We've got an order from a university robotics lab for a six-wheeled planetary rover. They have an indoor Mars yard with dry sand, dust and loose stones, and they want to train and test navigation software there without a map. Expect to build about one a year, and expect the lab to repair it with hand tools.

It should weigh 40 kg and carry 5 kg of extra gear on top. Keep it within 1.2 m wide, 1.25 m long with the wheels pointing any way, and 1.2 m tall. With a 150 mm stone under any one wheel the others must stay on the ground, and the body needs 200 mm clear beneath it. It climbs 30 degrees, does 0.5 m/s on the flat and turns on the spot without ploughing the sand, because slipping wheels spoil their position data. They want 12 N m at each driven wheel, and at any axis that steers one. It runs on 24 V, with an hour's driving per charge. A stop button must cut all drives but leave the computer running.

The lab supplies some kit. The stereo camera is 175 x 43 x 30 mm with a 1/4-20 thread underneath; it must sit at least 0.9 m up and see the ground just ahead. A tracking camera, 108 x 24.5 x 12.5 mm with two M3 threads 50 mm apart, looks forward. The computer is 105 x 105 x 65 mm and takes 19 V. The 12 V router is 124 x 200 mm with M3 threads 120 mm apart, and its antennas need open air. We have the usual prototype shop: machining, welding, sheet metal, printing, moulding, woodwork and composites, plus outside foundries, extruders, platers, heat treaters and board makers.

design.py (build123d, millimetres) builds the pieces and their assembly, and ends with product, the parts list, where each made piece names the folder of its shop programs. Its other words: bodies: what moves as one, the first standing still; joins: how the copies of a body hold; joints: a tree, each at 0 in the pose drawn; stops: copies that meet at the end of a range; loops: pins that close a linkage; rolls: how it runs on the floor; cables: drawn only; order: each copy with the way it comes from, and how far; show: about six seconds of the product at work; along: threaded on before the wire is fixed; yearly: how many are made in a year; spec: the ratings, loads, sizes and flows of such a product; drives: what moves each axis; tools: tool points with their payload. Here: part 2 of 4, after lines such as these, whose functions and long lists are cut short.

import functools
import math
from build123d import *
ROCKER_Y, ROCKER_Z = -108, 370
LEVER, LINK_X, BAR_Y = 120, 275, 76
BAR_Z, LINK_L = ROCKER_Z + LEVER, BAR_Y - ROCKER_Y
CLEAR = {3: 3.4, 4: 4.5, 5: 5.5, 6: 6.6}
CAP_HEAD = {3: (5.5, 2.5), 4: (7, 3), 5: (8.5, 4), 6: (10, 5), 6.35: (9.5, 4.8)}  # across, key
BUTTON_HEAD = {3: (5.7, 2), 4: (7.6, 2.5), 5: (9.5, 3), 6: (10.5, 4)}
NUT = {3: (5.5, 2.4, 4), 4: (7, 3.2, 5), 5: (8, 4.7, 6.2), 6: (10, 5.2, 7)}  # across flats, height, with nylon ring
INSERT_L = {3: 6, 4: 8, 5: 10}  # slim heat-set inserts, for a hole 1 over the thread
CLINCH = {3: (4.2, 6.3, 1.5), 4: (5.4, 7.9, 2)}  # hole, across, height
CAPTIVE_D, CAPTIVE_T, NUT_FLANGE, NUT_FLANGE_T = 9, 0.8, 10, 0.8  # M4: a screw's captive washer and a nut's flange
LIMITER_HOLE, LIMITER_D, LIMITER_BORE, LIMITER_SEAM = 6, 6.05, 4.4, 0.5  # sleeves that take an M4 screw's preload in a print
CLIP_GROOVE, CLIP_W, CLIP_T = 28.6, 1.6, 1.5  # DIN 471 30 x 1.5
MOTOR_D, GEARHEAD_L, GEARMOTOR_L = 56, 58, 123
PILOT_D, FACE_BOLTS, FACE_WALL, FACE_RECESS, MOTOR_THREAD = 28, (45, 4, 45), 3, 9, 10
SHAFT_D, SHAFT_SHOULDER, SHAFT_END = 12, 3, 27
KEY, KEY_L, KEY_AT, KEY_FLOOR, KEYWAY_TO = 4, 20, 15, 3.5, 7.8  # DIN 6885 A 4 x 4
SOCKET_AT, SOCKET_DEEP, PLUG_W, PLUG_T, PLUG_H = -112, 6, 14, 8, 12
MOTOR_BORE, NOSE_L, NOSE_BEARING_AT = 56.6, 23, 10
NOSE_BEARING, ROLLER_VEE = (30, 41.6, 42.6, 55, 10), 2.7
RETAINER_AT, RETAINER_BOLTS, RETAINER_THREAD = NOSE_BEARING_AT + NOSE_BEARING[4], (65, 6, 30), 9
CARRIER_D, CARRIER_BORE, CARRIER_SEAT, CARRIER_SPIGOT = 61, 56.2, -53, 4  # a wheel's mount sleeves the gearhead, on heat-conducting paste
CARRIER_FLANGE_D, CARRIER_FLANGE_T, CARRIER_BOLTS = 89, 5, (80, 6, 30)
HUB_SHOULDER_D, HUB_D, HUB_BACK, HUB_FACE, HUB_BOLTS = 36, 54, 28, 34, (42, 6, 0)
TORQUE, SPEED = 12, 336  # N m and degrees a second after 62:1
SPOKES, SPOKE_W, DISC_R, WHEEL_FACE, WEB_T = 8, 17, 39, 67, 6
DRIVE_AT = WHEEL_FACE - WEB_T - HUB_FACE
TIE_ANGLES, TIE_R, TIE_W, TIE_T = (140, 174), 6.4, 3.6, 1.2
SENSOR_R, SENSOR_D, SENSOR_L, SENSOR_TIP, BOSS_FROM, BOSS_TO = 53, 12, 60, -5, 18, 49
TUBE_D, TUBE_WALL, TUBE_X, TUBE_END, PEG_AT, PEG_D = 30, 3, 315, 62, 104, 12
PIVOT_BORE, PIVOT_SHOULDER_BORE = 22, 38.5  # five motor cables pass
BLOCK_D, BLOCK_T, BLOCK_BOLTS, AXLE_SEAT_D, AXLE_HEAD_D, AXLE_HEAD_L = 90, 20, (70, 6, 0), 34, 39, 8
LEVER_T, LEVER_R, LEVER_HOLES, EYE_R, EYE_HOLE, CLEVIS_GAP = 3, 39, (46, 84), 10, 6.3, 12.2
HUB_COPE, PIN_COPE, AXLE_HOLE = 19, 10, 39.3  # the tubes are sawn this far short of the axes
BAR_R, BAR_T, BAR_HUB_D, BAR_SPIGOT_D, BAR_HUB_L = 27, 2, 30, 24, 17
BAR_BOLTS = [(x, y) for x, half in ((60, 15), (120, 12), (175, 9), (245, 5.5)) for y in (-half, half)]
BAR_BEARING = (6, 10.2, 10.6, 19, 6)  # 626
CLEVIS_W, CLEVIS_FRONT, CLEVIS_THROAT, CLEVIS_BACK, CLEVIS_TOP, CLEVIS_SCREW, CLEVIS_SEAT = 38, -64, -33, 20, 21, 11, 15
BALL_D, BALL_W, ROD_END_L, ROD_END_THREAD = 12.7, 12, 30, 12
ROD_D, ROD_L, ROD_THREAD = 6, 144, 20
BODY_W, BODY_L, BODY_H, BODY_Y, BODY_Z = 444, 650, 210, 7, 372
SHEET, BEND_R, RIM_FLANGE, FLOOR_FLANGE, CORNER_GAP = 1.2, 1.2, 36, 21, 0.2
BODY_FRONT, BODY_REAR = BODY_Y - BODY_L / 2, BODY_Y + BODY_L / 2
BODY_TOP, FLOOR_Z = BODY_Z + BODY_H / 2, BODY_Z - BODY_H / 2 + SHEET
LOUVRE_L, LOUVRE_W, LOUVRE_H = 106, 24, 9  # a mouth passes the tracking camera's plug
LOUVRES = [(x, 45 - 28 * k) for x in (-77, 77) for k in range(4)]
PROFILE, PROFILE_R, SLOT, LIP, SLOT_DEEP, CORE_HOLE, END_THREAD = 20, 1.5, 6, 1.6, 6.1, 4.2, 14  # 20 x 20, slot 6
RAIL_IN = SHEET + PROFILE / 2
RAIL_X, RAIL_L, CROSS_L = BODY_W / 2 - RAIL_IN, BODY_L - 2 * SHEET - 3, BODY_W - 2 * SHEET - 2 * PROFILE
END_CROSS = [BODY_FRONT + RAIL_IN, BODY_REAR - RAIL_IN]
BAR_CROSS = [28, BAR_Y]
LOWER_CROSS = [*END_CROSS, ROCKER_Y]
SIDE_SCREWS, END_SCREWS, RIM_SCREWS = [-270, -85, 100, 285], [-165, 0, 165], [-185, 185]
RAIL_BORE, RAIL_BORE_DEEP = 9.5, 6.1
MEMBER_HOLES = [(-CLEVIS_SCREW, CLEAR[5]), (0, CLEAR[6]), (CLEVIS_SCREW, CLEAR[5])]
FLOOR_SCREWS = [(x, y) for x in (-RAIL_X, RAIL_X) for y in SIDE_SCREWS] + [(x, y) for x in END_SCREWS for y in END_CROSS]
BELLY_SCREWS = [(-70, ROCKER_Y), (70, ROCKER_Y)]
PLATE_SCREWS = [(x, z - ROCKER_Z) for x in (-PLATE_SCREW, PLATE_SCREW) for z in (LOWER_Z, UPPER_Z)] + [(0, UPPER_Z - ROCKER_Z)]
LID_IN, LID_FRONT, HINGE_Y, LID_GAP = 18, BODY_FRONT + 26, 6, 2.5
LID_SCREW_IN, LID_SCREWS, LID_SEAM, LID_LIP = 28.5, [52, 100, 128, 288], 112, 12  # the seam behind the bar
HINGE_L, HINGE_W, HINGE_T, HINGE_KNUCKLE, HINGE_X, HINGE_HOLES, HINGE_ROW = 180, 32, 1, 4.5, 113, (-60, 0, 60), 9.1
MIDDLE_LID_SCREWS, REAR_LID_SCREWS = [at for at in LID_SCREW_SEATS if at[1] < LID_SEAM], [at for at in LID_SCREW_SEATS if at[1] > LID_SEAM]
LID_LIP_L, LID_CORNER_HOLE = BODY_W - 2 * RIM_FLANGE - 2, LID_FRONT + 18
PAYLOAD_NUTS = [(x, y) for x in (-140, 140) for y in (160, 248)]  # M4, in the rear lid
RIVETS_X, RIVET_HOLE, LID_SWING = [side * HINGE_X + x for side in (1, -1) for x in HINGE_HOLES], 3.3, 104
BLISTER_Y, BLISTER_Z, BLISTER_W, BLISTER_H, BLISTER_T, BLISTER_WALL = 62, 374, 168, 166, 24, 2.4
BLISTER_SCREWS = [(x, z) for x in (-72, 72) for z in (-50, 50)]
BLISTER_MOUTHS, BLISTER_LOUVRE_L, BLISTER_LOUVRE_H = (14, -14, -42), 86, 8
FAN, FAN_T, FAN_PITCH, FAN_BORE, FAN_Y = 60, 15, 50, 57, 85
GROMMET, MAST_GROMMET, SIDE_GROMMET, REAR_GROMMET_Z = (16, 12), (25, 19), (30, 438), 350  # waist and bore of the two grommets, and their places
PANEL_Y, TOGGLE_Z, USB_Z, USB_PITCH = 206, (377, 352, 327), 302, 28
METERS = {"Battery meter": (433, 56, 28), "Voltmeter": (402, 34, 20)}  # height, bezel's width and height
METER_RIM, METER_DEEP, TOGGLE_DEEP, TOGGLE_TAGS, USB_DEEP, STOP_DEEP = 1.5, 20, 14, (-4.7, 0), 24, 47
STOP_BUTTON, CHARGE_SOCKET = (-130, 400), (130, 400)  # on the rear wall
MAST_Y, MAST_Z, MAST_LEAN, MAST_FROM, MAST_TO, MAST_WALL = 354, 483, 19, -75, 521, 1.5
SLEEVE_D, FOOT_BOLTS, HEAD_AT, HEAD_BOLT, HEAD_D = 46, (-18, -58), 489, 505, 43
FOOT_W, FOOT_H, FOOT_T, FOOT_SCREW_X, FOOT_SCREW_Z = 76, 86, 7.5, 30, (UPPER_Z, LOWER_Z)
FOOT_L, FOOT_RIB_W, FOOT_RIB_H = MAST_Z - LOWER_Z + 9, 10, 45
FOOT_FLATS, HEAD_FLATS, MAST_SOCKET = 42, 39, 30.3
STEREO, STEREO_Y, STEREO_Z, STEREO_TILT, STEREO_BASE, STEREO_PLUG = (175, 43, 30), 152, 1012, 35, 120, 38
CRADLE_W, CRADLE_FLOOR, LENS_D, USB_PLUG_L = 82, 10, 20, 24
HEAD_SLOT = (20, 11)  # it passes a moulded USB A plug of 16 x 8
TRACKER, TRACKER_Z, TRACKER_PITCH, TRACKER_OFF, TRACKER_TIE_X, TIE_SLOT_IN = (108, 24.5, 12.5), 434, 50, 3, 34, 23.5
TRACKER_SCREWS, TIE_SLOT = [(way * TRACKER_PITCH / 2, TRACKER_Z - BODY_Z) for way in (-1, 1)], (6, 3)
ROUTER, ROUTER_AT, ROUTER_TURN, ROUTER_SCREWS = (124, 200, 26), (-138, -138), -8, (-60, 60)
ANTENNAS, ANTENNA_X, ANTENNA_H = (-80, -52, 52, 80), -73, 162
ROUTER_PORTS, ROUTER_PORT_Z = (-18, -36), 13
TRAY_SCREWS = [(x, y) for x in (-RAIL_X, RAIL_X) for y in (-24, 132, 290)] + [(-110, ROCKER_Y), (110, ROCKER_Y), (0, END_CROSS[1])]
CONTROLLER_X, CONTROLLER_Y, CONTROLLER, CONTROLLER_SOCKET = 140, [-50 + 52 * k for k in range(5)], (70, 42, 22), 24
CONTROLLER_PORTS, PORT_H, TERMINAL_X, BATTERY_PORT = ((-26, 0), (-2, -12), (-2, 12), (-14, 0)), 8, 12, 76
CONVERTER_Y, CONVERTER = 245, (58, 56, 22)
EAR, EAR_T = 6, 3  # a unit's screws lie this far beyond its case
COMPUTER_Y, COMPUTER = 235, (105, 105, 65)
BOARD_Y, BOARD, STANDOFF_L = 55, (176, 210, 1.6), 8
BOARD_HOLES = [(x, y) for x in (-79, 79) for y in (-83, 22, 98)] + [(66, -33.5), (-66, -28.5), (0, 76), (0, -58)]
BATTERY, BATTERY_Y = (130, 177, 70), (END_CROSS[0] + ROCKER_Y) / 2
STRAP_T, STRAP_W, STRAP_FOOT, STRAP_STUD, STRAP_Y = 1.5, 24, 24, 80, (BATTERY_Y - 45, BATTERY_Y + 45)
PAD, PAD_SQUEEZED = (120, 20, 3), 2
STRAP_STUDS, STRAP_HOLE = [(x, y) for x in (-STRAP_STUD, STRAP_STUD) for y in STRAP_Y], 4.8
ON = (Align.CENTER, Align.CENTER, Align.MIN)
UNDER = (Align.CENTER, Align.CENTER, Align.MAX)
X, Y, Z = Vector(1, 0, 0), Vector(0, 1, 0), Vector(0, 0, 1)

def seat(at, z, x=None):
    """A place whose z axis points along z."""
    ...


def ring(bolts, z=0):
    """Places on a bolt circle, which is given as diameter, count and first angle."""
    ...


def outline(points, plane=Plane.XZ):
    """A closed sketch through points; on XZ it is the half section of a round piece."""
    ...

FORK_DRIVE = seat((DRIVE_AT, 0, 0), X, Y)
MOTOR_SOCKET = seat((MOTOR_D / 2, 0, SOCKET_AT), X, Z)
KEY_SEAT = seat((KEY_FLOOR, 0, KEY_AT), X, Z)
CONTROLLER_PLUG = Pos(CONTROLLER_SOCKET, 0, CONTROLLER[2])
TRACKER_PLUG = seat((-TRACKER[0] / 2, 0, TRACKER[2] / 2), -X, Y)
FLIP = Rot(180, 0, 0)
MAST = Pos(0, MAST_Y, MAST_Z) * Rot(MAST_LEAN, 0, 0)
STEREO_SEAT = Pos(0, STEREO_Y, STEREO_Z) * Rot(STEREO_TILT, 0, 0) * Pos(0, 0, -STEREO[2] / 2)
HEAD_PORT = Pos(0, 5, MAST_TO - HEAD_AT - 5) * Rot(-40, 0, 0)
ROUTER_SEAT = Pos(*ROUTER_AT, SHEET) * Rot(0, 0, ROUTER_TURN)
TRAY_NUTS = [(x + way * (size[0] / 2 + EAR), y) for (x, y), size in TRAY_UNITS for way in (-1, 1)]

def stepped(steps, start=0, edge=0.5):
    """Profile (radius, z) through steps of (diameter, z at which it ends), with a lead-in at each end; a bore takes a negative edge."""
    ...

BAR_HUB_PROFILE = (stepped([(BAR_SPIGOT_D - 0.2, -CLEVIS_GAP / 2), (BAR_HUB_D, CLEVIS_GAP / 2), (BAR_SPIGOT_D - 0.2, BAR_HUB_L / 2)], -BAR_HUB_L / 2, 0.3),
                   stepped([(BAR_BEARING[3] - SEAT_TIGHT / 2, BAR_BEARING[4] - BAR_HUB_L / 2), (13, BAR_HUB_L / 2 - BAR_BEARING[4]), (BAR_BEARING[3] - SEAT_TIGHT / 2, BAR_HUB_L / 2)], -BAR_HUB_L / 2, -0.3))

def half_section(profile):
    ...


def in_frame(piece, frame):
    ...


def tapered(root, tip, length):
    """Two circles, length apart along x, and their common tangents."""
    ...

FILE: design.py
# ---------------------------------------------------------------- Differential

def make_bar_plate():
    with BuildPart() as plate:
        with BuildSketch():
            with PolarLocations(0, 2):
                add(tapered(BAR_R, EYE_R, LINK_X))
                with Locations((LINK_X, 0)):
                    Circle(EYE_HOLE / 2, mode=Mode.SUBTRACT)
                with Locations(*BAR_BOLTS):
                    Circle(CLEAR[3] / 2, mode=Mode.SUBTRACT)
            Circle(BAR_SPIGOT_D / 2, mode=Mode.SUBTRACT)
        extrude(amount=BAR_T)
    return plate.part


def make_bar_core():
    with BuildPart() as core:
        with BuildSketch():
            add(tapered(BAR_R, EYE_R, LINK_X))
            with Locations((LINK_X / 2, 0)):
                Rectangle(LINK_X - BAR_HUB_D - 4, 3 * BAR_R, mode=Mode.INTERSECT)
            for x, length, width in ((90, 44, 28), (147, 40, 22), (210, 52, 14)):  # lightening
                with Locations((x, 0)):
                    RectangleRounded(length, width, 5, mode=Mode.SUBTRACT)
            with Locations(*BAR_BOLTS):
                Circle(CLEAR[3] / 2, mode=Mode.SUBTRACT)
        extrude(amount=CLEVIS_GAP / 2, both=True)
    return core.part


def make_bar_hub():
    with BuildPart() as hub:
        revolve(half_section(BAR_HUB_PROFILE), Axis.Z)
    return hub.part


def make_bar_clevis():
    """About the middle of the differential's pivot."""
    foot = BODY_TOP - SHEET - BAR_Z
    with BuildPart() as clevis:
        with BuildSketch(Plane.XY.offset(foot)):
            with Locations((0, (CLEVIS_FRONT + CLEVIS_BACK) / 2)):
                RectangleRounded(CLEVIS_W, CLEVIS_BACK - CLEVIS_FRONT, 6)
        extrude(amount=CLEVIS_TOP - foot)
        fillet(clevis.edges().group_by(Axis.Z)[-1], 3)
        with Locations((0, CLEVIS_THROAT, 0)):
            Box(CLEVIS_W, -CLEVIS_FRONT, BAR_HUB_L + 2.4, align=(Align.CENTER, Align.MIN, Align.CENTER), mode=Mode.SUBTRACT)
        with Locations(Pos(0, 0, BAR_HUB_L / 2), FLIP * Pos(0, 0, BAR_HUB_L / 2)):
            Cone(BAR_BEARING[1] / 2, BAR_BEARING[1] / 2 + 2, 2, align=ON)  # bosses bear on the inner rings
        with Locations((0, 0, CLEVIS_TOP)):
            CounterBoreHole(3.1, 5.5, CLEVIS_TOP - CLEVIS_SEAT)
        with Locations(*[(x, BAR_CROSS[0] - BAR_Y, foot) for x in (-CLEVIS_SCREW, CLEVIS_SCREW)]):
            Hole(3, INSERT_L[5] + 2)
    return clevis.part


def make_link_rod():
    with BuildPart() as rod:
        Cylinder(ROD_D / 2, ROD_L, align=ON)  # M6 at both ends
        chamfer(rod.edges().filter_by(GeomType.CIRCLE), 0.5)
    return rod.part


# ---------------------------------------------------------------- Frame

def profile_section():
    face, floor = PROFILE / 2, PROFILE / 2 - SLOT_DEEP
    flank = [(face + 1, SLOT / 2), (face - LIP, SLOT / 2), (face - LIP, 5.8), (floor + 3, 5.8), (floor, 2.8)]
    with BuildSketch() as section:
        RectangleRounded(PROFILE, PROFILE, PROFILE_R)
        with PolarLocations(0, 4):
            Polygon(*flank, *[(x, -y) for x, y in flank[::-1]], align=None, mode=Mode.SUBTRACT)
        Circle(CORE_HOLE / 2, mode=Mode.SUBTRACT)
    return section.sketch


def long_rail(cross_members):
    """Along z, counterbored from +x for the cross members' end screws."""
    with BuildPart() as rail:
        extrude(profile_section(), RAIL_L / 2, both=True)
        with Locations(*[seat((PROFILE / 2, 0, y - BODY_Y), X) for y in cross_members]):
            CounterBoreHole(CLEAR[5] / 2, RAIL_BORE / 2, RAIL_BORE_DEEP)
    return rail.part


def make_lower_rail():
    return long_rail(LOWER_CROSS)


def make_upper_rail():
    return long_rail(END_CROSS + BAR_CROSS)


def make_cross_member():
    with BuildPart() as member:
        extrude(profile_section(), CROSS_L / 2, both=True)
        with Locations((0, 0, CROSS_L / 2), (0, 0, -CROSS_L / 2)):
            Hole(2.5, END_THREAD)  # tapped M5
    return member.part


def make_differential_member():
    with BuildPart() as member:
        add(make_cross_member())
        for at, hole in MEMBER_HOLES:
            with Locations(seat((0, 0, at), X)):
                Hole(hole / 2)
    return member.part


# ---------------------------------------------------------------- Panels: outer face on XY, y up, flanges toward -z

def wall(length, lap_end):
    """A wall folded in at top and bottom, with mitred flanges; lap_end is how far its ends stand short of the body's corners."""
    half, fold = BODY_H / 2, BEND_R + SHEET
    with BuildPart() as panel:
        with BuildSketch(Plane.YZ) as section:
            Polygon((half, -RIM_FLANGE), (half, 0), (-half, 0), (-half, -FLOOR_FLANGE), (SHEET - half, -FLOOR_FLANGE),
                    (SHEET - half, -SHEET), (half - SHEET, -SHEET), (half - SHEET, -RIM_FLANGE), align=None)
            fillet(section.vertices().filter_by(lambda v: abs(v.Y + SHEET) < 0.01), BEND_R)
            fillet(section.vertices().filter_by(lambda v: abs(v.Y) < 0.01), fold)
        extrude(amount=length / 2, both=True)
        end = length / 2 - fold - CORNER_GAP
        mitre = [(end, 1), (end, -fold), (end - RIM_FLANGE, -fold - RIM_FLANGE)]
        extrude(outline([*mitre, *[(-x, z) for x, z in mitre[::-1]]]), BODY_H, both=True, mode=Mode.INTERSECT)
        Box(length - 2 * lap_end, BODY_H - 2 * fold, SHEET, align=UNDER)
    return panel.part


def flange_seat(along, top, inset=RAIL_IN):
    return seat((along, top * BODY_H / 2, -inset), Y * top, X)


def louvre_hood(length, drop=0):
    """A louvre's wedge about its middle, mouth toward -y."""
    with BuildPart() as hood:
        extrude(outline([(-LOUVRE_W / 2, -drop), (LOUVRE_W / 2, -drop), (-LOUVRE_W / 2, LOUVRE_H - drop)], Plane.YZ), length / 2, both=True)
        ends = [(-length / 2, -drop), (length / 2, -drop), (length / 2 - LOUVRE_H, LOUVRE_H - drop), (LOUVRE_H - length / 2, LOUVRE_H - drop)]
        extrude(outline(ends), LOUVRE_W, both=True, mode=Mode.INTERSECT)
    return hood.part


def make_front_panel():
    with BuildPart() as panel:
        add(wall(BODY_W, 0))
        with Locations(*LOUVRES):
            add(louvre_hood(LOUVRE_L))
            add(louvre_hood(LOUVRE_L, SHEET), mode=Mode.SUBTRACT)
        with Locations(*TRACKER_SCREWS):
            Hole(CLEAR[3] / 2)
        with Locations(*[flange_seat(x, -1) for x in END_SCREWS], *[flange_seat(x, 1) for x in RIM_SCREWS]):
            Hole(CLEAR[4] / 2, SHEET)
        with Locations(*[flange_seat(x, 1, TIE_SLOT_IN) for x in (-TRACKER_TIE_X, TRACKER_TIE_X)]):
            Box(*TIE_SLOT, 2 * SHEET, mode=Mode.SUBTRACT)
    return panel.part


def make_rear_panel():
    with BuildPart() as panel:
        add(wall(BODY_W, 0))
        holes = [(*STOP_BUTTON, 22.3), (*CHARGE_SOCKET, 16.2), (0, REAR_GROMMET_Z, MAST_GROMMET[0] + 0.1)]
        for x, z, hole in holes + [(x, z, CLEAR[5]) for x in (-FOOT_SCREW_X, FOOT_SCREW_X) for z in FOOT_SCREW_Z]:
            with Locations((-x, z - BODY_Z)):
                Hole(hole / 2)
        with Locations(*[flange_seat(x, -1) for x in END_SCREWS], *[flange_seat(x, 1) for x in RIM_SCREWS]):
            Hole(CLEAR[4] / 2, SHEET)
    return panel.part


def side_panel(side):
    def at(y, z):
        return Pos(side * (y - BODY_Y), z - BODY_Z)

    with BuildPart() as panel:
        add(wall(BODY_L, SHEET + CORNER_GAP))
        with BuildSketch():
            with Locations(at(ROCKER_Y, ROCKER_Z)):
                Circle(AXLE_HOLE / 2)
                with Locations(*ring(BLOCK_BOLTS), *PLATE_SCREWS):
                    Circle(CLEAR[5] / 2)
            with Locations(at(BLISTER_Y, BLISTER_Z)):
                with Locations(*BLISTER_SCREWS):
                    Circle(CLEAR[3] / 2)
            with Locations(at(FAN_Y, BLISTER_Z)):
                Circle(FAN_BORE / 2)
                with GridLocations(FAN_PITCH, FAN_PITCH, 2, 2):
                    Circle(CLEAR[4] / 2)
            if side < 0:
                with Locations(at(*SIDE_GROMMET)):
                    Circle(GROMMET[0] / 2 + 0.05)
                for z, width, height in METERS.values():
                    with Locations(at(PANEL_Y, z)):
                        Rectangle(width - 2 * METER_RIM + 0.3, height - 2 * METER_RIM + 0.3)
                with Locations(*[at(PANEL_Y, z) for z in TOGGLE_Z]):
                    Circle(3.1)
                with Locations(at(PANEL_Y, USB_Z)):
                    Rectangle(15, 8)  # USB A
                    with GridLocations(USB_PITCH, 0, 2, 1):
                        Circle(CLEAR[3] / 2)
        extrude(amount=-SHEET, mode=Mode.SUBTRACT)
        with Locations(*[flange_seat(side * (y - BODY_Y), -1) for y in SIDE_SCREWS]):
            Hole(CLEAR[4] / 2, SHEET)
        with Locations(*[flange_seat(side * (y - BODY_Y), 1, LID_SCREW_IN) for y in LID_SCREWS]):
            Hole(CLINCH[4][0] / 2, SHEET)
    return panel.part


def make_left_panel():
    return side_panel(1)


def make_right_panel():
    return side_panel(-1)


def make_floor():
    with BuildPart() as floor:
        with BuildSketch():
            with Locations((0, BODY_Y)):
                RectangleRounded(BODY_W - 7, BODY_L - 7, 2)
            with Locations(*FLOOR_SCREWS, *BELLY_SCREWS):
                Circle(CLEAR[4] / 2, mode=Mode.SUBTRACT)
            with Locations(*STRAP_STUDS):
                Circle(2, mode=Mode.SUBTRACT)
        extrude(amount=SHEET)
    return floor.part


def lid_sheet(start, end, rivet_y):
    with BuildSketch() as flat:
        with Locations((0, (start + end) / 2)):
            RectangleRounded(BODY_W - 2 * LID_IN, end - start, 2)
        with Locations(*[(x, rivet_y) for x in RIVETS_X]):
            Circle(RIVET_HOLE / 2, mode=Mode.SUBTRACT)
    return flat.sketch


def make_middle_lid():
    """The fixed strip under the bar, which carries the hinges."""
    with BuildPart() as lid:
        with BuildSketch():
            add(lid_sheet(HINGE_Y + LID_GAP / 2, LID_SEAM - 1, HINGE_Y + HINGE_ROW))
            RectangleRounded(CLEVIS_W + 1, 2 * (BAR_Y + CLEVIS_BACK) + 1, 6, mode=Mode.SUBTRACT)
            with Locations(*MIDDLE_LID_SCREWS):
                Circle(CLEAR[4] / 2, mode=Mode.SUBTRACT)
        extrude(amount=SHEET)
    return lid.part


def make_rear_lid():
    """It lifts off behind the bar; a lip stiffens its free edge."""
    fold, end = BEND_R + SHEET, BODY_REAR - LID_IN
    with BuildPart() as lid:
        with BuildSketch() as flat:
            with Locations((0, end)):
                Rectangle(BODY_W - 2 * LID_IN, end - LID_SEAM - fold, align=(Align.CENTER, Align.MAX))
            fillet(flat.vertices(), 2)
            with Locations(*PAYLOAD_NUTS):
                Circle(CLINCH[4][0] / 2, mode=Mode.SUBTRACT)
            with Locations(*REAR_LID_SCREWS):
                Circle(CLEAR[4] / 2, mode=Mode.SUBTRACT)
        extrude(amount=SHEET)
        with BuildSketch(Plane.YZ):
            with Locations((LID_SEAM + fold, -BEND_R)):
                Circle(fold)
                Circle(BEND_R, mode=Mode.SUBTRACT)
                Rectangle(fold, fold, align=(Align.MAX, Align.MIN), mode=Mode.INTERSECT)
            with Locations((LID_SEAM, -BEND_R)):
                Rectangle(SHEET, LID_LIP - fold, align=(Align.MIN, Align.MAX))
        extrude(amount=LID_LIP_L / 2, both=True)
    return lid.part


def make_front_lid():
    with BuildPart() as lid:
        extrude(lid_sheet(LID_FRONT, HINGE_Y - LID_GAP / 2, HINGE_Y - HINGE_ROW), SHEET)
        with Locations(*[ROUTER_SEAT * Pos(0, y, 0) for y in ROUTER_SCREWS]):
            Hole(CLEAR[3] / 2)
        with Locations(*[(side * (BODY_W / 2 - LID_SCREW_IN), LID_CORNER_HOLE) for side in (1, -1)]):
            Hole(CLEAR[4] / 2)
    return lid.part


def make_tray():
    start, end = ROCKER_Y - PROFILE / 2 + 1, END_CROSS[1] + PROFILE / 2 - 1
    with BuildPart() as tray:
        with BuildSketch():
            with Locations((0, (start + end) / 2)):
                RectangleRounded(BODY_W - 7, end - start, 3)
            with Locations(*TRAY_SCREWS):
                Circle(CLEAR[4] / 2, mode=Mode.SUBTRACT)
            with Locations(*TRAY_NUTS, *[(x, BOARD_Y + y) for x, y in BOARD_HOLES]):
                Circle(CLINCH[3][0] / 2, mode=Mode.SUBTRACT)
            with Locations((0, COMPUTER_Y), (0, BOARD_Y)):
                RectangleRounded(66, 80, 8, mode=Mode.SUBTRACT)  # air under the computer and the board
        extrude(amount=SHEET)
    return tray.part


def make_battery_strap():
    half, top = BATTERY[0] / 2 + 1 + STRAP_T / 2, BATTERY[2] + PAD_SQUEEZED + STRAP_T / 2
    with BuildPart() as strap:
        with BuildSketch(Plane.XZ):
            with BuildLine() as middle:
                FilletPolyline((-half - STRAP_FOOT, STRAP_T / 2), (-half, STRAP_T / 2), (-half, top), (half, top), (half, STRAP_T / 2), (half + STRAP_FOOT, STRAP_T / 2), radius=1.5 * STRAP_T)
            trace(middle.line, line_width=STRAP_T)
        extrude(amount=STRAP_W / 2, both=True)
        with GridLocations(2 * STRAP_STUD, 0, 2, 1):
            Hole(STRAP_HOLE / 2)
    return strap.part


def blister_dome(inset):
    with BuildPart() as dome:
        with BuildSketch():
            RectangleRounded(BLISTER_W - 2 * inset, BLISTER_H - 2 * inset, 22 - inset)
        extrude(amount=BLISTER_T - inset)
        fillet(dome.edges().group_by(Axis.Z)[-1], 19 - inset)
    return dome.part


def make_blister():
    with BuildPart() as room:
        add(blister_dome(BLISTER_WALL))
        with Locations(*BLISTER_SCREWS):
            Cylinder(4.5, BLISTER_T, align=ON, mode=Mode.SUBTRACT)  # bosses
    with BuildPart() as blister:
        add(blister_dome(0))
        add(room.part, mode=Mode.SUBTRACT)
        for y in BLISTER_MOUTHS:
            low = BLISTER_T - BLISTER_WALL
            extrude(outline([(y, BLISTER_T), (y + LOUVRE_W, BLISTER_T), (y, BLISTER_T + BLISTER_LOUVRE_H)], Plane.YZ), BLISTER_LOUVRE_L / 2, both=True)
            throat = [(y, low - 1), (y + LOUVRE_W, low - 1), (y + LOUVRE_W, low), (y, low + BLISTER_LOUVRE_H)]
            extrude(outline(throat, Plane.YZ), BLISTER_LOUVRE_L / 2 - BLISTER_WALL, both=True, mode=Mode.SUBTRACT)
        with Locations(*BLISTER_SCREWS):
            Hole(2, INSERT_L[3] + 2)
    return blister.part


# ---------------------------------------------------------------- Mast

def make_mast():
    with BuildPart() as mast:
        with BuildSketch(Plane.XY.offset(MAST_FROM)):
            Circle(TUBE_D / 2)
            Circle(TUBE_D / 2 - MAST_WALL, mode=Mode.SUBTRACT)
        extrude(amount=MAST_TO - MAST_FROM)
        with Locations(*[seat((0, 0, z), X) for z in (*FOOT_BOLTS, HEAD_BOLT)]):
            Hole(CLEAR[4] / 2)
    return mast.part


def cross_bolt_room(flats):
    """A bolt hole along x with a spot face on each side."""
    with BuildPart() as room:
        with Locations(seat((flats / 2, 0, 0), X), seat((-flats / 2, 0, 0), -X)):
            Cylinder(CLEAR[4] / 2, flats / 2, align=UNDER)
            Cylinder(6.5, 6, align=ON)
    return room.part


def make_mast_foot():
    """About the point where the mast leaves it."""
    lean, back = Rot(MAST_LEAN, 0, 0), BODY_REAR - MAST_Y
    with BuildPart() as foot:
        with BuildSketch(Plane(lean)):
            with Locations((0, -SLEEVE_D)):
                SlotCenterToCenter(2 * SLEEVE_D, SLEEVE_D, rotation=90)
        extrude(amount=2 * FOOT_H, both=True)
        with Locations((0, back, 0)):
            Box(FOOT_W, 3 * SLEEVE_D, FOOT_H, align=(Align.CENTER, Align.MIN, Align.MAX), mode=Mode.INTERSECT)
        with BuildSketch(Plane.XZ.offset(-back)):
            RectangleRounded(FOOT_W, FOOT_L, 6, align=(Align.CENTER, Align.MAX))  # the ribbed flange spans both rear cross members
        extrude(amount=-FOOT_T)
        rib = [(back, -FOOT_H), (back, -FOOT_L), (back + FOOT_T + 4, -FOOT_L), (back + FOOT_RIB_H, -FOOT_H)]
        for way in (-1, 1):
            extrude(outline(rib, Plane.YZ.offset(way * (SLEEVE_D - FOOT_RIB_W) / 2)), FOOT_RIB_W / 2, both=True)
        with Locations(seat((0, back, REAR_GROMMET_Z - MAST_Z), -Y)):
            CounterBoreHole(MAST_GROMMET[0] / 2 - 0.5, MAST_GROMMET[0] / 2 + 3.5, 2.5, FOOT_T)  # over the grommet
        with Locations(lean * Pos(0, 0, MAST_FROM - 0.5)):
            Cylinder(MAST_SOCKET / 2, 2 * FOOT_H, align=ON, mode=Mode.SUBTRACT)
            Cylinder(11, 30, align=UNDER, mode=Mode.SUBTRACT)  # the camera's lead leaves below
        with Locations(*[lean * Pos(0, 0, z) for z in FOOT_BOLTS]):
            add(cross_bolt_room(FOOT_FLATS), mode=Mode.SUBTRACT)
        with Locations(*[seat((x, back, z - MAST_Z), Y) for x in (-FOOT_SCREW_X, FOOT_SCREW_X) for z in FOOT_SCREW_Z]):
            Hole(CLEAR[5] / 2)
    return foot.part


def make_mast_head():
    """A socket on the mast that flares into the camera's cradle, whose middle is its origin."""
    deep, cradle = MAST_TO - HEAD_AT, (MAST * Pos(0, 0, HEAD_AT)).inverse() * STEREO_SEAT
    with BuildPart() as head:
        with BuildSketch(Plane.XY.offset(deep - 4)):
            Circle(HEAD_D / 2)
        with BuildSketch(Plane(cradle * Pos(0, 0, -14))):
            Ellipse(HEAD_D / 2 + 4, HEAD_D / 2)
        with BuildSketch(Plane(cradle * Pos(0, 0, -3))):
            Ellipse(CRADLE_W / 2 - 1, STEREO[1] / 2 - 1)
        loft()
        Cylinder(HEAD_D / 2, deep - 4, align=ON)
        with BuildSketch(Plane(cradle)):
            RectangleRounded(CRADLE_W, STEREO[1], 10)
        extrude(amount=-3)
        with Locations(cradle * Pos(0, STEREO[1] / 2, -3)):
            Box(50, 3, 8, align=(Align.CENTER, Align.MIN, Align.MIN))  # a lip keeps the camera from turning
        Cylinder(MAST_SOCKET / 2, deep + 0.5, align=ON, mode=Mode.SUBTRACT)
        Cone(TUBE_D / 2 + 1, TUBE_D / 2, 1, align=ON, mode=Mode.SUBTRACT)
        with Locations((0, 0, HEAD_BOLT - HEAD_AT)):
            add(cross_bolt_room(HEAD_FLATS), mode=Mode.SUBTRACT)
        with Locations(cradle * Pos(0, 0, -CRADLE_FLOOR)):  # 1/4-20 camera screw, driven through the socket
            Cylinder(3.4, CRADLE_FLOOR, align=ON, mode=Mode.SUBTRACT)
            Cylinder(5.5, 24, align=UNDER, mode=Mode.SUBTRACT)
        with BuildSketch(Plane(HEAD_PORT)):
            RectangleRounded(*HEAD_SLOT, 3)  # the camera's lead enters behind
        extrude(amount=40, mode=Mode.SUBTRACT)
    return in_frame(head.part, cradle)


def make_distribution_board():
    with BuildPart() as board:
        Box(*BOARD, align=ON)
        with Locations(*BOARD_HOLES):
            Hole(1.6)
    return board.part


# ---------------------------------------------------------------- Standard parts

def make_cap_screw(d, length):
    head, key = CAP_HEAD[d]
    with BuildPart() as screw:
        revolve(outline([(0, -length), (0.38 * d, -length), (d / 2, 0.12 * d - length), (d / 2, 0), (head / 2, 0), (head / 2, 0.9 * d), (head / 2 - 0.1 * d, d), (0, d)]), Axis.Z)
        with BuildSketch(Plane.XY.offset(d)):
            RegularPolygon(key / 2, 6, major_radius=False)
        extrude(amount=-0.55 * d, mode=Mode.SUBTRACT)
    return screw.part


def make_button_screw(d, length):
    (head, key), top = BUTTON_HEAD[d], 0.55 * d
    with BuildPart() as screw:
        revolve(outline([(0, -length), (0.38 * d, -length), (d / 2, 0.12 * d - length), (d / 2, 0), (head / 2, 0), (head / 2, 0.2 * top), (0.4 * head, 0.65 * top), (0.24 * head, top), (0, top)]), Axis.Z)
        with BuildSketch(Plane.XY.offset(top)):
            RegularPolygon(key / 2, 6, major_radius=False)
        extrude(amount=-0.6 * top, mode=Mode.SUBTRACT)
    return screw.part


def make_washer_screw(length):
    """M4; its captive washer bears on z = 0."""
    with BuildPart() as screw:
        Cylinder(CAPTIVE_D / 2, CAPTIVE_T, align=ON)
        with Locations((0, 0, CAPTIVE_T)):
            add(make_cap_screw(4, length))
    return screw.part


def make_set_screw(d, length):
    with BuildPart() as screw:
        Cylinder(d / 2, length, align=UNDER)
        chamfer(screw.edges().group_by(Axis.Z)[0], d / 10)
        with BuildSketch():
            RegularPolygon(d / 4, 6, major_radius=False)
        extrude(amount=-d / 2, mode=Mode.SUBTRACT)
    return screw.part


def make_nut(d, flats, height, overall=0):
    """A hexagon nut; overall is the height over a nylon ring."""
    with BuildPart() as nut:
        with BuildSketch():
            RegularPolygon(flats / 2, 6, major_radius=False)
        extrude(amount=height)
        if overall:
            Cylinder(0.45 * flats, overall, align=ON)
        Hole(d / 2)
    return nut.part


def make_sleeve(length):
    """Rolled with an open seam, so that it springs into its hole."""
    with BuildPart() as sleeve:
        add(make_ring(LIMITER_BORE, LIMITER_D, length, UNDER))
        Box(LIMITER_D, LIMITER_SEAM, length, align=(Align.MIN, Align.CENTER, Align.MAX), mode=Mode.SUBTRACT)
    return sleeve.part


def make_flange_nut():
    with BuildPart() as nut:
        add(make_ring(4, NUT_FLANGE, NUT_FLANGE_T))
        with Locations((0, 0, NUT_FLANGE_T)):
            add(make_nut(4, *NUT[4]))
    return nut.part


def make_ring(bore, outside, width, align=ON):
    """Washers, sleeves, inserts and the rings of bearings."""
    with BuildPart() as piece:
        Cylinder(outside / 2, width, align=align)
        Hole(bore / 2)
    return piece.part


def make_bearing_ring(sizes, outer):
    with BuildPart() as piece:
        add(make_ring(*(sizes[2:4] if outer else sizes[:2]), sizes[4]))
        chamfer(piece.edges().filter_by(GeomType.CIRCLE).group_by(SortBy.RADIUS)[-1 if outer else 0], 0.3)
        if outer and sizes[2] - sizes[1] > 1:
            with Locations((0, 0, 0.5)):
                add(make_ring(sizes[1] + 0.1, sizes[2], sizes[4] - 1))  # balls and seals
    return piece.part


def make_output_bearing_ring(outer):
    _, inside, outside, _, width = NOSE_BEARING
    r, low, high = (outside if outer else (inside + outside) / 2) / 2, width / 2 - ROLLER_VEE, width / 2 + ROLLER_VEE
    with BuildPart() as piece:
        add(make_bearing_ring(NOSE_BEARING, outer))
        revolve(outline([(r - 1, low), (r, low), (r + ROLLER_VEE, width / 2), (r, high), (r - 1, high)]), Axis.Z, mode=Mode.SUBTRACT if outer else Mode.ADD)
    return piece.part

def make_clinch_nut(d):
    hole, across, height = CLINCH[d]
    with BuildPart() as nut:
        Cylinder(across / 2, height, align=ON)
        Cylinder(hole / 2, 0.9, align=UNDER)
        Hole(d / 2)
    return nut.part


def make_pin(d, length):
    """ISO 8734, with its lead at z = 0."""
    with BuildPart() as pin:
        revolve(outline([(0, 0), (d / 2 - 0.5, 0), (d / 2, 2), (d / 2, length), (0, length)]), Axis.Z)
        fillet(pin.edges().filter_by(GeomType.CIRCLE).sort_by(Axis.Z)[-1], 0.08 * d)
    return pin.part


def make_stud():
    with BuildPart() as stud:
        Cylinder(2, 10, align=ON)
    return stud.part


def make_slot_nut(d):
    """Its shoulders bear under the slot's lips at z = 0; the slot runs along x, and a sprung ball on its floor keeps the nut where it is set."""
    with BuildPart() as nut:
        flank = [(2.9, 1.3), (2.9, 0), (5, 0), (5, -2.1), (4, -3.1)]
        extrude(outline([*flank, *[(-y, z) for y, z in flank[::-1]]], Plane.YZ.offset(-4)), 12, dir=X)
        with Locations((5.5, 0, LIP - SLOT_DEEP + 1.5)):
            Sphere(1.5)
        Hole(d / 2)
    return nut.part


def make_key():
    with BuildPart() as key:
        with BuildSketch():
            SlotOverall(KEY_L, KEY)
        extrude(amount=KEY)
    return key.part


def make_circlip():
    inner = CLIP_GROOVE / 2
    with BuildPart() as clip:
        with BuildSketch():
            with Locations((0, 0.7)):
                Circle(inner + 2.8)
            Rectangle(12.2, inner + 4, align=(Align.CENTER, Align.MAX))
            Circle(inner, mode=Mode.SUBTRACT)
            Rectangle(4.2, 2 * inner, align=(Align.CENTER, Align.MAX), mode=Mode.SUBTRACT)
            with Locations((-4.1, -16.3), (4.1, -16.3)):
                Circle(1, mode=Mode.SUBTRACT)
        extrude(amount=CLIP_T)
    return clip.part


def make_rivet():
    grip = SHEET + HINGE_T
    with BuildPart() as rivet:
        revolve(outline([(1, 1.3), (2.2, 1.1), (3.35, 0.45), (3.35, 0), (1.6, 0), (1.6, -grip), (2.1, -grip), (2.3, -grip - 1.3), (1.7, -grip - 3.2), (1, -grip - 3.2)]), Axis.Z)
    return rivet.part


def make_grommet(waist, bore):
    hole, inner = waist / 2, bore / 2
    with BuildPart() as grommet:
        revolve(outline([(inner, 2), (hole + 1.5, 2), (hole + 2.5, 0), (hole, 0), (hole, -SHEET), (hole + 2.5, -SHEET), (hole + 1.5, -SHEET - 2), (inner, -SHEET - 2)]), Axis.Z)
    return grommet.part


def make_axle_grommet():
    with BuildPart() as grommet:
        revolve(half_section((stepped([(PIVOT_BORE + 0.3, 0), (PIVOT_BORE + 5, 2), (PIVOT_BORE, 10)], -8, 0.3), stepped([(19.6, 10)], -8, -0.3))), Axis.Z)
    return grommet.part


def make_battery_pad():
    with BuildPart() as pad:
        Box(*PAD, align=UNDER)
    return pad.part


def make_cable_tie(radius):
    with BuildPart() as tie:
        Cylinder(radius + TIE_T, TIE_W)
        with Locations((radius + 2, 0, 0)):
            Box(4, 6, 6)
        Hole(radius)
    return tie.part


def make_camera_tie():
    """In the front panel's frame: over the rim, round the tracking camera and in at the top louvre."""
    top, front, middle = BODY_H / 2, TRACKER_OFF + TRACKER[2], TRACKER_Z - BODY_Z
    lip, back = LOUVRES[0][1] - LOUVRE_W / 2, TIE_SLOT[1] / 2 - TIE_SLOT_IN
    with BuildPart() as tie:
        with BuildSketch(Plane.YZ):
            loop = Polygon((top, back), (top, 0), (middle + TRACKER[1] / 2, front), (middle - TRACKER[1] / 2, front), (lip, LOUVRE_H),
                           (lip, LOUVRE_H - SHEET), (top - SHEET - PROFILE, back), align=None)
            offset(amount=TIE_T)
            add(loop, mode=Mode.SUBTRACT)
        extrude(amount=TIE_W / 2, both=True)
        with Locations((0, top, -6)):
            Box(6, 4.5, 6, align=(Align.CENTER, Align.MIN, Align.CENTER))
    return tie.part


def make_rod_end():
    """The ball's bore runs along y, the shank along -z."""
    with BuildPart() as eye:
        Cylinder(9, 6.75, rotation=(90, 0, 0))
        with Locations((0, 0, -ROD_END_L)):
            Cylinder(5, 17, align=ON)
        with Locations((0, 0, 17 - ROD_END_L)):
            Cone(5, 3, 5.5, align=ON)
        with BuildSketch(Plane.XY.offset(-ROD_END_L)):
            RegularPolygon(5.5, 6, major_radius=False)
        extrude(amount=5)
        with Locations((0, 0, -ROD_END_L)):
            Hole(ROD_D / 2, ROD_END_THREAD)
        Sphere(BALL_D / 2 + 0.03, rotation=(90, 0, 0), mode=Mode.SUBTRACT)
    return eye.part


def make_rod_end_ball():
    with BuildPart() as ball:
        with Locations(Rot(90, 0, 0)):
            Sphere(BALL_D / 2)
            Cylinder(4.5, BALL_W)  # the ring's necks fill the fork
            Hole(3)
        chamfer([face.outer_wire().edge() for face in ball.faces().filter_by(Axis.Y)], 0.4)
    return ball.part


def make_hinge_leaf(way):
    """The pin runs along y; the fixed leaf (way -1) carries it."""
    axis = Pos(0, 0, HINGE_KNUCKLE / 2) * Rot(90, 0, 0)
    with BuildPart() as leaf:
        with Locations((way * HINGE_W / 4, 0, 0)):
            Box(HINGE_W / 2, HINGE_L, HINGE_T, align=ON)
        with Locations(axis):
            Cylinder(HINGE_KNUCKLE / 2, HINGE_L)
        with Locations(*[(way * 0.15, 20 * k + 10 - HINGE_L / 2, HINGE_KNUCKLE / 2) for k in range(way < 0, HINGE_L // 20, 2)]):
            Box(HINGE_KNUCKLE + 0.4, 20.2, HINGE_KNUCKLE + 0.1, mode=Mode.SUBTRACT)
        with Locations(axis):
            Cylinder(1.25 if way < 0 else 1.28, HINGE_L, mode=Mode.ADD if way < 0 else Mode.SUBTRACT)
        with Locations(*[(way * HINGE_ROW, y) for y in HINGE_HOLES]):
            Hole(RIVET_HOLE / 2)
    return leaf.part


# ---------------------------------------------------------------- Bought units

def make_gearhead():
    with BuildPart() as head:
        Cylinder(MOTOR_D / 2, GEARHEAD_L, align=UNDER)
        chamfer(head.edges().filter_by(GeomType.CIRCLE), 0.8)
        Cylinder(PILOT_D / 2, 2, align=ON)
        Hole(7.55, 20)
        with Locations((0, 0, -20)):
            Cylinder(12.1, 4.2, align=ON, mode=Mode.SUBTRACT)
        with Locations(*ring(FACE_BOLTS)):
            Hole(2.5, MOTOR_THREAD)
    return head.part


def plug_nose():
    """The keyed end of a motor plug, below z = 0."""
    with BuildPart() as nose:
        Box(PLUG_T - 2, PLUG_W - 2, SOCKET_DEEP, align=UNDER)
        chamfer(nose.edges().filter_by(Axis.Z).group_by(Axis.X)[-1], 2)
    return nose.part


def make_motor():
    with BuildPart() as motor:
        revolve(outline([(0, -GEARMOTOR_L), *stepped([(MOTOR_D, -102), (MOTOR_D - 1, -GEARHEAD_L - 8), (MOTOR_D, -GEARHEAD_L)], -GEARMOTOR_L, 1), (0, -GEARHEAD_L)]), Axis.Z)
        with Locations(MOTOR_SOCKET):
            add(plug_nose(), mode=Mode.SUBTRACT)
    return motor.part


def make_gearmotor_shaft():
    with BuildPart() as shaft:
        revolve(outline([(0, -19.9), *stepped([(24, -15.9), (15, SHAFT_SHOULDER), (SHAFT_D - 0.03, SHAFT_END)], -19.9), (0, SHAFT_END)]), Axis.Z)  # the planet carrier keeps it in the head
        with BuildSketch(Plane(KEY_SEAT)):
            SlotOverall(KEY_L, KEY)
        extrude(amount=KEY, mode=Mode.SUBTRACT)
        with Locations((0, 0, SHAFT_END)):
            Hole(2, MOTOR_THREAD)
    return shaft.part


def make_motor_plug():
    with BuildPart() as plug:
        Box(PLUG_T, PLUG_W, PLUG_H, align=ON)
        chamfer(plug.edges().group_by(Axis.Z)[-1].filter_by(Axis.X), 3)
        add(plug_nose())
    return plug.part


def make_homing_sensor():
    with BuildPart() as sensor:
        revolve(outline([(0, 0), *stepped([(10.5, 5), (SENSOR_D, SENSOR_L - 2), (8, SENSOR_L)]), (0, SENSOR_L)]), Axis.Z)
    return sensor.part


def cased_unit(size):
    """A case on a foot with a screw ear at each end."""
    with BuildPart() as unit:
        Box(*size, align=ON)
        Box(size[0] + 4 * EAR - 2, size[1] - 8, EAR_T, align=ON)
        with GridLocations(size[0] + 2 * EAR, 0, 2, 1):
            Hole(CLEAR[3] / 2)
    return unit.part


def make_motor_controller():
    with BuildPart() as controller:
        add(cased_unit(CONTROLLER))
        with Locations(CONTROLLER_PLUG):
            add(plug_nose(), mode=Mode.SUBTRACT)
        with Locations(*[(x, y, CONTROLLER[2]) for x, y in CONTROLLER_PORTS]):
            Box(9, 11, PORT_H, align=ON)  # plugs for supply, bus in, bus out, and the phases' second terminal
    return controller.part


def make_converter():
    with BuildPart() as converter:
        add(cased_unit(CONVERTER))
        with Locations((0, 0, CONVERTER[2])):
            with GridLocations(7, 0, 7, 1):
                Box(3.5, CONVERTER[1], 10, mode=Mode.SUBTRACT)
    return converter.part


def make_terminal_unit(size):
    """Contactor, fuse holder or shunt regulator, with its two terminals on top."""
    with BuildPart() as unit:
        add(cased_unit(size))
        with Locations(*[(x, 0, size[2]) for x in (-TERMINAL_X, TERMINAL_X)]):
            Cylinder(5, PORT_H, align=ON)
    return unit.part


def make_computer():
    with BuildPart() as computer:
        add(cased_unit(COMPUTER))
        fillet(computer.edges().filter_by(Axis.Z).group_by(SortBy.LENGTH)[-1], 3)
        with Locations((0, 0, COMPUTER[2] - 20)):
            with GridLocations(0, 9, 1, 9):
                Box(COMPUTER[0], 5, 28, mode=Mode.SUBTRACT)  # the heat sink's air passages
    return computer.part


def make_battery():
    with BuildPart() as battery:
        Box(*BATTERY, align=ON)
        fillet(battery.edges().filter_by(Axis.Y), 4)
        with Locations((-12, BATTERY_PORT, BATTERY[2])):
            Box(24, 12, PORT_H, align=ON)  # XT90, for load and charge
    return battery.part


def make_fan():
    with BuildPart() as fan:
        with BuildSketch():
            RectangleRounded(FAN, FAN, 4)
            Circle(FAN_BORE / 2, mode=Mode.SUBTRACT)
            with GridLocations(FAN_PITCH, FAN_PITCH, 2, 2):
                Circle(2.15, mode=Mode.SUBTRACT)
        extrude(amount=FAN_T)
        with PolarLocations(21.3, 3, 90):
            Box(16, 3.5, 2.4, align=ON)
        Cylinder(14.5, FAN_T - 0.5, align=ON)
        with Locations((0, 0, 8.7)):
            with PolarLocations(19.5, 7):
                Box(14.5, 13, 1, rotation=(45, 0, 0))
    return fan.part


def make_meter(width, height):
    across, high = width - 2 * METER_RIM, height - 2 * METER_RIM
    with BuildPart() as meter:
        Box(width, height, 2, align=ON)
        Box(across, high, METER_DEEP, align=UNDER)
        for way in (-1, 1):  # sprung barbs catch behind the wall
            extrude(outline([(way * across / 2, -SHEET), (way * (across / 2 + 0.7), -SHEET), (way * across / 2, -8)]), 4, both=True)
            with Locations((way * (across / 2 - 2), 0, -0.5)):
                Box(1.6, high, 15, align=UNDER, mode=Mode.SUBTRACT)
            with Locations((way * (across / 2 - 1), 0, -0.5)):
                Box(2, high, 0.5, align=UNDER, mode=Mode.SUBTRACT)
        add(make_meter_window(width, height), mode=Mode.SUBTRACT)
    return meter.part


def make_meter_window(width, height):
    with BuildPart() as window:
        with Locations((0, 0, 1)):
            Box(width - 10, height - 9, 1, align=ON)
    return window.part


def make_toggle_switch():
    with BuildPart() as switch:
        Box(13.2, 7.9, 9.7, align=UNDER)
        Cylinder(3, 9, align=ON)
        with Locations(Pos(0, 0, 7) * Rot(0, 6.5, 0)):
            Cone(1, 1.5, 12.5, align=ON)
        with Locations(*[(x, 0) for x in TOGGLE_TAGS]):
            Box(0.8, 2, TOGGLE_DEEP, align=UNDER)
    return switch.part


def make_usb_socket():
    with BuildPart() as socket:
        with BuildSketch():
            SlotCenterToCenter(USB_PITCH, 10)
        extrude(amount=-7)
        Box(18, 9, USB_DEEP, align=UNDER)
        Box(12.5, 5.1, 9, align=UNDER, mode=Mode.SUBTRACT)
        with GridLocations(USB_PITCH, 0, 2, 1):
            Hole(1.5)
    return socket.part


def make_stop_button():
    with BuildPart() as button:
        with Locations((0, 0, 20)):
            Cylinder(20, 19, align=ON)
        fillet(button.edges().group_by(Axis.Z)[-1], 9.5)
        Cylinder(9, 20, align=ON)
        Cylinder(14.75, 11, align=ON)
        Cylinder(11, 13, align=UNDER)
    return button.part


def make_stop_contacts():
    with BuildPart() as contacts:
        with Locations((0, 0, -13)):
            Box(29.5, 29.5, 6, align=UNDER)
            Box(19.7, 38, STOP_DEEP - 13, align=UNDER)
    return contacts.part


def make_charging_socket():
    """Its live contacts are sleeves, sunk in the insulator."""
    with BuildPart() as socket:
        revolve(outline([(0, -12), (5, -12), (5, -7.5), (8, -7.5), (8, -2.5), (9.5, -2.5), (9.5, 0), (8, 0), (8, 11.5), (6.6, 11.5), (6.6, 10.5), (0, 10.5)]), Axis.Z)
        with Locations((-3.8, 0, 10.5), (3.8, 0, 10.5)):
            Hole(1.1, 9)
    return socket.part


def make_stereo_camera():
    """It stands on z = 0 and looks toward -y."""
    width, depth, height = STEREO
    with BuildPart() as camera:
        with BuildSketch(Plane.XZ):
            RectangleRounded(width, height, 11, align=(Align.CENTER, Align.MIN))
        extrude(amount=depth / 2, both=True)
        fillet(camera.faces().filter_by(Axis.Y).edges(), 2)
        with Locations(*[seat((way * STEREO_BASE / 2, -depth / 2, height / 2), -Y) for way in (-1, 1)]):
            Hole(LENS_D / 2, 2)
        with Locations(seat((STEREO_PLUG, depth / 2, height / 2), Y, X)):
            Box(20, 8, 14, align=ON)  # locking USB plug
        Hole(6.35 / 2, 7)  # 1/4-20 UNC
    return camera.part


def make_lens():
    with BuildPart() as lens:
        Cylinder(LENS_D / 2, 1.5, align=ON)
        chamfer(lens.edges().group_by(Axis.Z)[-1], 1)
    return lens.part


def make_tracking_camera():
    with BuildPart() as camera:
        with BuildSketch():
            RectangleRounded(*TRACKER[:2], 7)
        extrude(amount=TRACKER[2])
        add(make_tracking_window(), mode=Mode.SUBTRACT)
        with Locations(TRACKER_PLUG):
            Box(12, 2, 5, align=UNDER, mode=Mode.SUBTRACT)  # USB 3 micro B
        with GridLocations(TRACKER_PITCH, 0, 2, 1):
            Hole(1.5, 5)
    return camera.part


def make_tracking_window():
    with BuildPart() as window:
        with BuildSketch(Plane.XY.offset(TRACKER[2])):
            RectangleRounded(TRACKER[0] - 6, TRACKER[1] - 6, 4.5)
        extrude(amount=-1.5)
        with Locations(*[(x, 0, TRACKER[2] - 1.5) for x in (-23, 41)]):
            Cone(5.5, 3.5, 2, align=ON)  # fisheye lenses, 64 apart
    return window.part


def make_usb_plug():
    with BuildPart() as plug:
        extrude(outline([(-8, 0), (8, 0), (8, 12), (3.5, USB_PLUG_L), (-3.5, USB_PLUG_L), (-8, 12)]), 3.5, both=True)
        Box(12, 2, 5, align=UNDER)
    return plug.part


def make_router():
    width, length, height = ROUTER
    with BuildPart() as router:
        Box(width, length, height + 14, align=ON)
        chamfer(router.edges().filter_by(Axis.Z), 5)
        for at, tilt in (((0, -length / 2), (10, 0, 0)), ((0, length / 2), (-7, 0, 0)), ((-width / 2, -length / 2), (2, -9, 0)), ((width / 2, -length / 2), (3, 16, 0))):
            with Locations(Pos(*at, height) * Rot(*tilt)):
                Box(3 * length, 3 * length, length, align=ON, mode=Mode.SUBTRACT)  # facets of the top
        for y in ANTENNAS:
            with Locations(seat((-width / 2, y, 16), -X)):
                Cylinder(4, -ANTENNA_X - width / 2, align=ON)
            with BuildSketch(Plane.XY.offset(10)):
                with Locations((ANTENNA_X, y)):
                    RectangleRounded(11, 12, 3)
            with BuildSketch(Plane.XY.offset(ANTENNA_H)):
                with Locations((ANTENNA_X, y)):
                    RectangleRounded(7, 9, 2)
            loft()
        with Locations(*[seat((-width / 2, y, ROUTER_PORT_Z), -X, Y) for y in (-2, 14, 30)]):
            Box(12, 9, 12, align=UNDER, mode=Mode.SUBTRACT)  # free network sockets
        with Locations(*[seat((-width / 2, y, ROUTER_PORT_Z), -X, Y) for y in ROUTER_PORTS]):
            Box(11, 9, PORT_H, align=ON)  # network and supply plugs
        with Locations(*[(0, y) for y in ROUTER_SCREWS]):
            Hole(1.5, 8)
    return router.part


def make_game_controller():
    with BuildPart() as grip:
        for y, x, z, wide, high in ((-56, 63, 10, 5, 5), (-49, 62, 11, 11, 11.5), (-25, 57, 19, 16, 17), (5, 51, 27, 19, 17), (32, 47, 30, 18, 16), (43, 46, 31, 12, 10)):
            with BuildSketch(Plane.XZ.offset(-y)):
                with Locations((x, z)):
                    Ellipse(wide, high)
        loft()
        with Locations((47, 32, 0)):
            Box(16, 14, 24, align=ON)  # trigger
        with Locations((49, 18, 30)):
            with PolarLocations(9, 4):
                Cylinder(3.5, 17, align=ON)  # buttons
    with BuildPart() as pad:
        with Locations((0, 13, 31)):
            Box(92, 54, 22)
        fillet(pad.edges().filter_by(Axis.X), 8)
        add(grip.part)
        mirror(grip.part, about=Plane.YZ)
        with Locations((0, 22, 40)):
            Box(48, 26, 4, align=ON)  # touch pad
        with Locations((-22, -3, 40), (22, -3, 40)):
            Cylinder(4, 13, align=ON)
            with Locations((0, 0, 12)):
                Cylinder(8.5, 4, align=ON)  # sticks
        Box(200, 200, 10, align=UNDER, mode=Mode.SUBTRACT)
    return pad.part


# ---------------------------------------------------------------- Putting it together

# Screws of the limbs, wheels and frame that have no lock nut carry a nylon locking patch
# Wheels and forks are screwed down on steel sleeves. The bolts of laps, tube clamps and mast take 0.4 N m, which is 10 MPa under their washers
# The differential's pivot bolt and the mast foot's screws take 0.6 N m. All these torques count above the running torque of lock nut or patch
# The rockers are TIG-welded in a jig; the stop finger is welded on its inboard face only, away from the bearings.
PLACES, BODIES, JOINS, GROUPS = {}, {"body": []}, [], []
JOINTS, LOOPS, STOPS, DRIVES, WHEELS = [], [], [], [], []
SIDES = {1: "Left", -1: "Right"}
FOOT_NUTS = [(5, way * FOOT_SCREW_X, Y) for way in (-1, 1)]


def up(z):
    return Pos(0, 0, z)


def numbers(vector):
    return [round(value, 5) for value in vector]


class Bench:
    """A frame on one body, and the steps taken there. Places are the left side's; side -1 mirrors them, and with them each piece's y."""

    def __init__(self, body, frame=Location(), side=1, steps=None):
        self.body, self.frame, self.side, self.steps = body, frame, side, [] if steps is None else steps

    def at(self, place):
        return Bench(self.body, self.frame * place, self.side, self.steps)

    def aside(self, place=Location()):
        """A bench of its own, for what is built before it is fitted."""
        return Bench(self.body, self.frame * place, self.side)

    def point(self, at=(0, 0, 0)):
        x, y, z = (self.frame * Pos(at)).position
        return Vector(self.side * x, y, z)

    def way(self, direction):
        return (self.point(direction) - self.point()).normalized()

    def copy(self, piece):
        PLACES.setdefault(piece, []).append(seat(self.point(), self.way(Z), self.way(X)))
        BODIES.setdefault(self.body, []).append(f"{piece}-{len(PLACES[piece])}")
        return BODIES[self.body][-1]

    def step(self, copies, way=Z, travel=40):
        """The copies come from way; a list of moves in its place is their path, from where they end up outward."""
        if isinstance(way, list):
            self.steps.append({"put": copies, "path": [numbers(self.point(move) - self.point()) for move in way]})
        else:
            self.steps.append({"put": copies, "from": numbers(self.way(way)), "travel": travel} if self.steps else {"put": copies})

    def put(self, piece, place=Location(), way=Z, travel=40, **joins):
        """One copy, which comes from way (in its own frame); joins reads press=copy, weld=copy and so on."""
        return self.put_all(piece, [place], way, travel, **joins)[0]

    def put_all(self, piece, places, way=Z, travel=40, **joins):
        copies = [self.at(place).copy(piece) for place in places]
        self.at(places[0]).step(copies, way, travel)
        JOINS.extend([copy, other, kind] for copy in copies for kind, other in joins.items())
        return copies

    def bolt(self, screw, nut, places, grip):
        """Screws from +z of each place, and nuts from behind."""
        self.put_all(screw, places, travel=grip + 20)
        self.put_all(nut, [place * up(-grip) * FLIP for place in places], travel=20)

    def tie(self, piece, places, round_copy):
        ties = [self.at(place).copy(piece) for place in places]
        self.steps.append({"put": ties, "in_place": "tied"})
        JOINS.extend([tie, round_copy, "tie"] for tie in ties)

    def fit(self, name, group, way=Z, travel=60):
        """What was built aside comes from way, in its own frame."""
        GROUPS.append({"group": name, "steps": group.steps})
        Bench(group.body, group.frame, group.side, self.steps).step(["@" + name], way, travel)

    def joint(self, name, swing=None, axis=Z, kind="hinge", **words):
        """A joint at this frame's origin; gives the same frame on the body that it moves."""
        JOINTS.append({"name": name, "type": kind, "on": self.body, "moves": name, "at": numbers(self.point()), "axis": numbers(self.way(axis)), **({"range": swing} if swing else {}), **words})
        return Bench(name, self.frame, self.side, self.steps)

    def bearing(self, size, housing, inner_body):
        """The outer ring is pressed into the housing from +z; the inner ring is a push fit against a shoulder."""
        outer, inner = self.copy(f"Bearing {size} outer ring"), Bench(inner_body, self.frame, self.side).copy(f"Bearing {size} inner ring")
        self.step([outer, inner], travel=60)
        JOINS.append([outer, housing, "press"])


def build_drive(nose, mount, hub, joint, swing=None, phase=0, turn=0):
    """Gearmotor, mount and hub, on a bench of their own; gives that bench, the output's frame, and the copies of mount and motor."""
    output = nose.joint(joint, swing, -Z if swing else Z * nose.side).at(Rot(0, 0, phase))
    drive = nose.aside(Rot(0, 0, turn))
    gearhead, case, shaft = nose.copy("Gearhead"), nose.copy("Motor"), output.copy("Gearmotor shaft")
    drive.step([gearhead, case, shaft])
    Bench(joint, output.frame, nose.side, drive.steps).put("Key", KEY_SEAT)
    mount_copy = drive.put(mount, travel=100)
    drive.put_all("Cap screw M5x10", ring(FACE_BOLTS, FACE_WALL))
    spindle = output.aside()
    hub_copy, still = spindle.put(hub), Bench(nose.body, drive.frame, nose.side, spindle.steps)
    spindle.put("Felt ring", up(RETAINER_AT), -Z, press=hub_copy)
    still.put("Bearing retainer", up(RETAINER_AT), -Z)
    outer, inner = still.at(up(NOSE_BEARING_AT)).copy("Output bearing outer ring"), spindle.at(up(NOSE_BEARING_AT)).copy("Output bearing inner ring")
    spindle.step([outer, inner], -Z)
    JOINS.append([inner, hub_copy, "press"])
    spindle.put("Circlip", up(NOSE_BEARING_AT - CLIP_T), -Z)
    drive.fit(joint + " hub with bearing", spindle)
    DRIVES.append({"joint": joint, "by": [case, shaft], "rated": TORQUE, "peak": TORQUE, "speed": SPEED, "brake": False})
    return drive, output, mount_copy, case


def fit_wheel(leg, leg_copy, joint, lean=0):
    """Drive and wheel; the wheel stands on the point of a chevron."""
    nose = leg.at(FORK_DRIVE)
    nose.put_all("Insert M4", ring(CARRIER_BOLTS, CARRIER_SEAT), travel=20, press=leg_copy)
    drive, output, _, motor = build_drive(nose, "Wheel carrier", "Wheel hub", joint, phase=lean)
    drive.put_all("Cap screw M3x10", ring(RETAINER_BOLTS, NOSE_L))
    nose.fit(joint + " drive", drive, travel=100)
    nose.put_all("Cap screw M4x12", ring(CARRIER_BOLTS, CARRIER_SEAT + CARRIER_FLANGE_T), travel=100)
    nose.put("Motor plug", MOTOR_SOCKET, travel=25, press=motor)
    wheel = output.aside(up(-DRIVE_AT))
    rim = wheel.put("Rim")
    wheel.put_all("Rim sleeve", ring(HUB_BOLTS, WHEEL_FACE), travel=20, press=rim)
    tread = wheel.put("Tread", Location() if leg.side > 0 else FLIP, travel=140, overmould=rim)
    output.fit(joint + " with tread", wheel, travel=140)
    output.put_all("Washer screw M4x12", ring(HUB_BOLTS, HUB_FACE + WEB_T), travel=20)
    WHEELS.append([joint, tread])
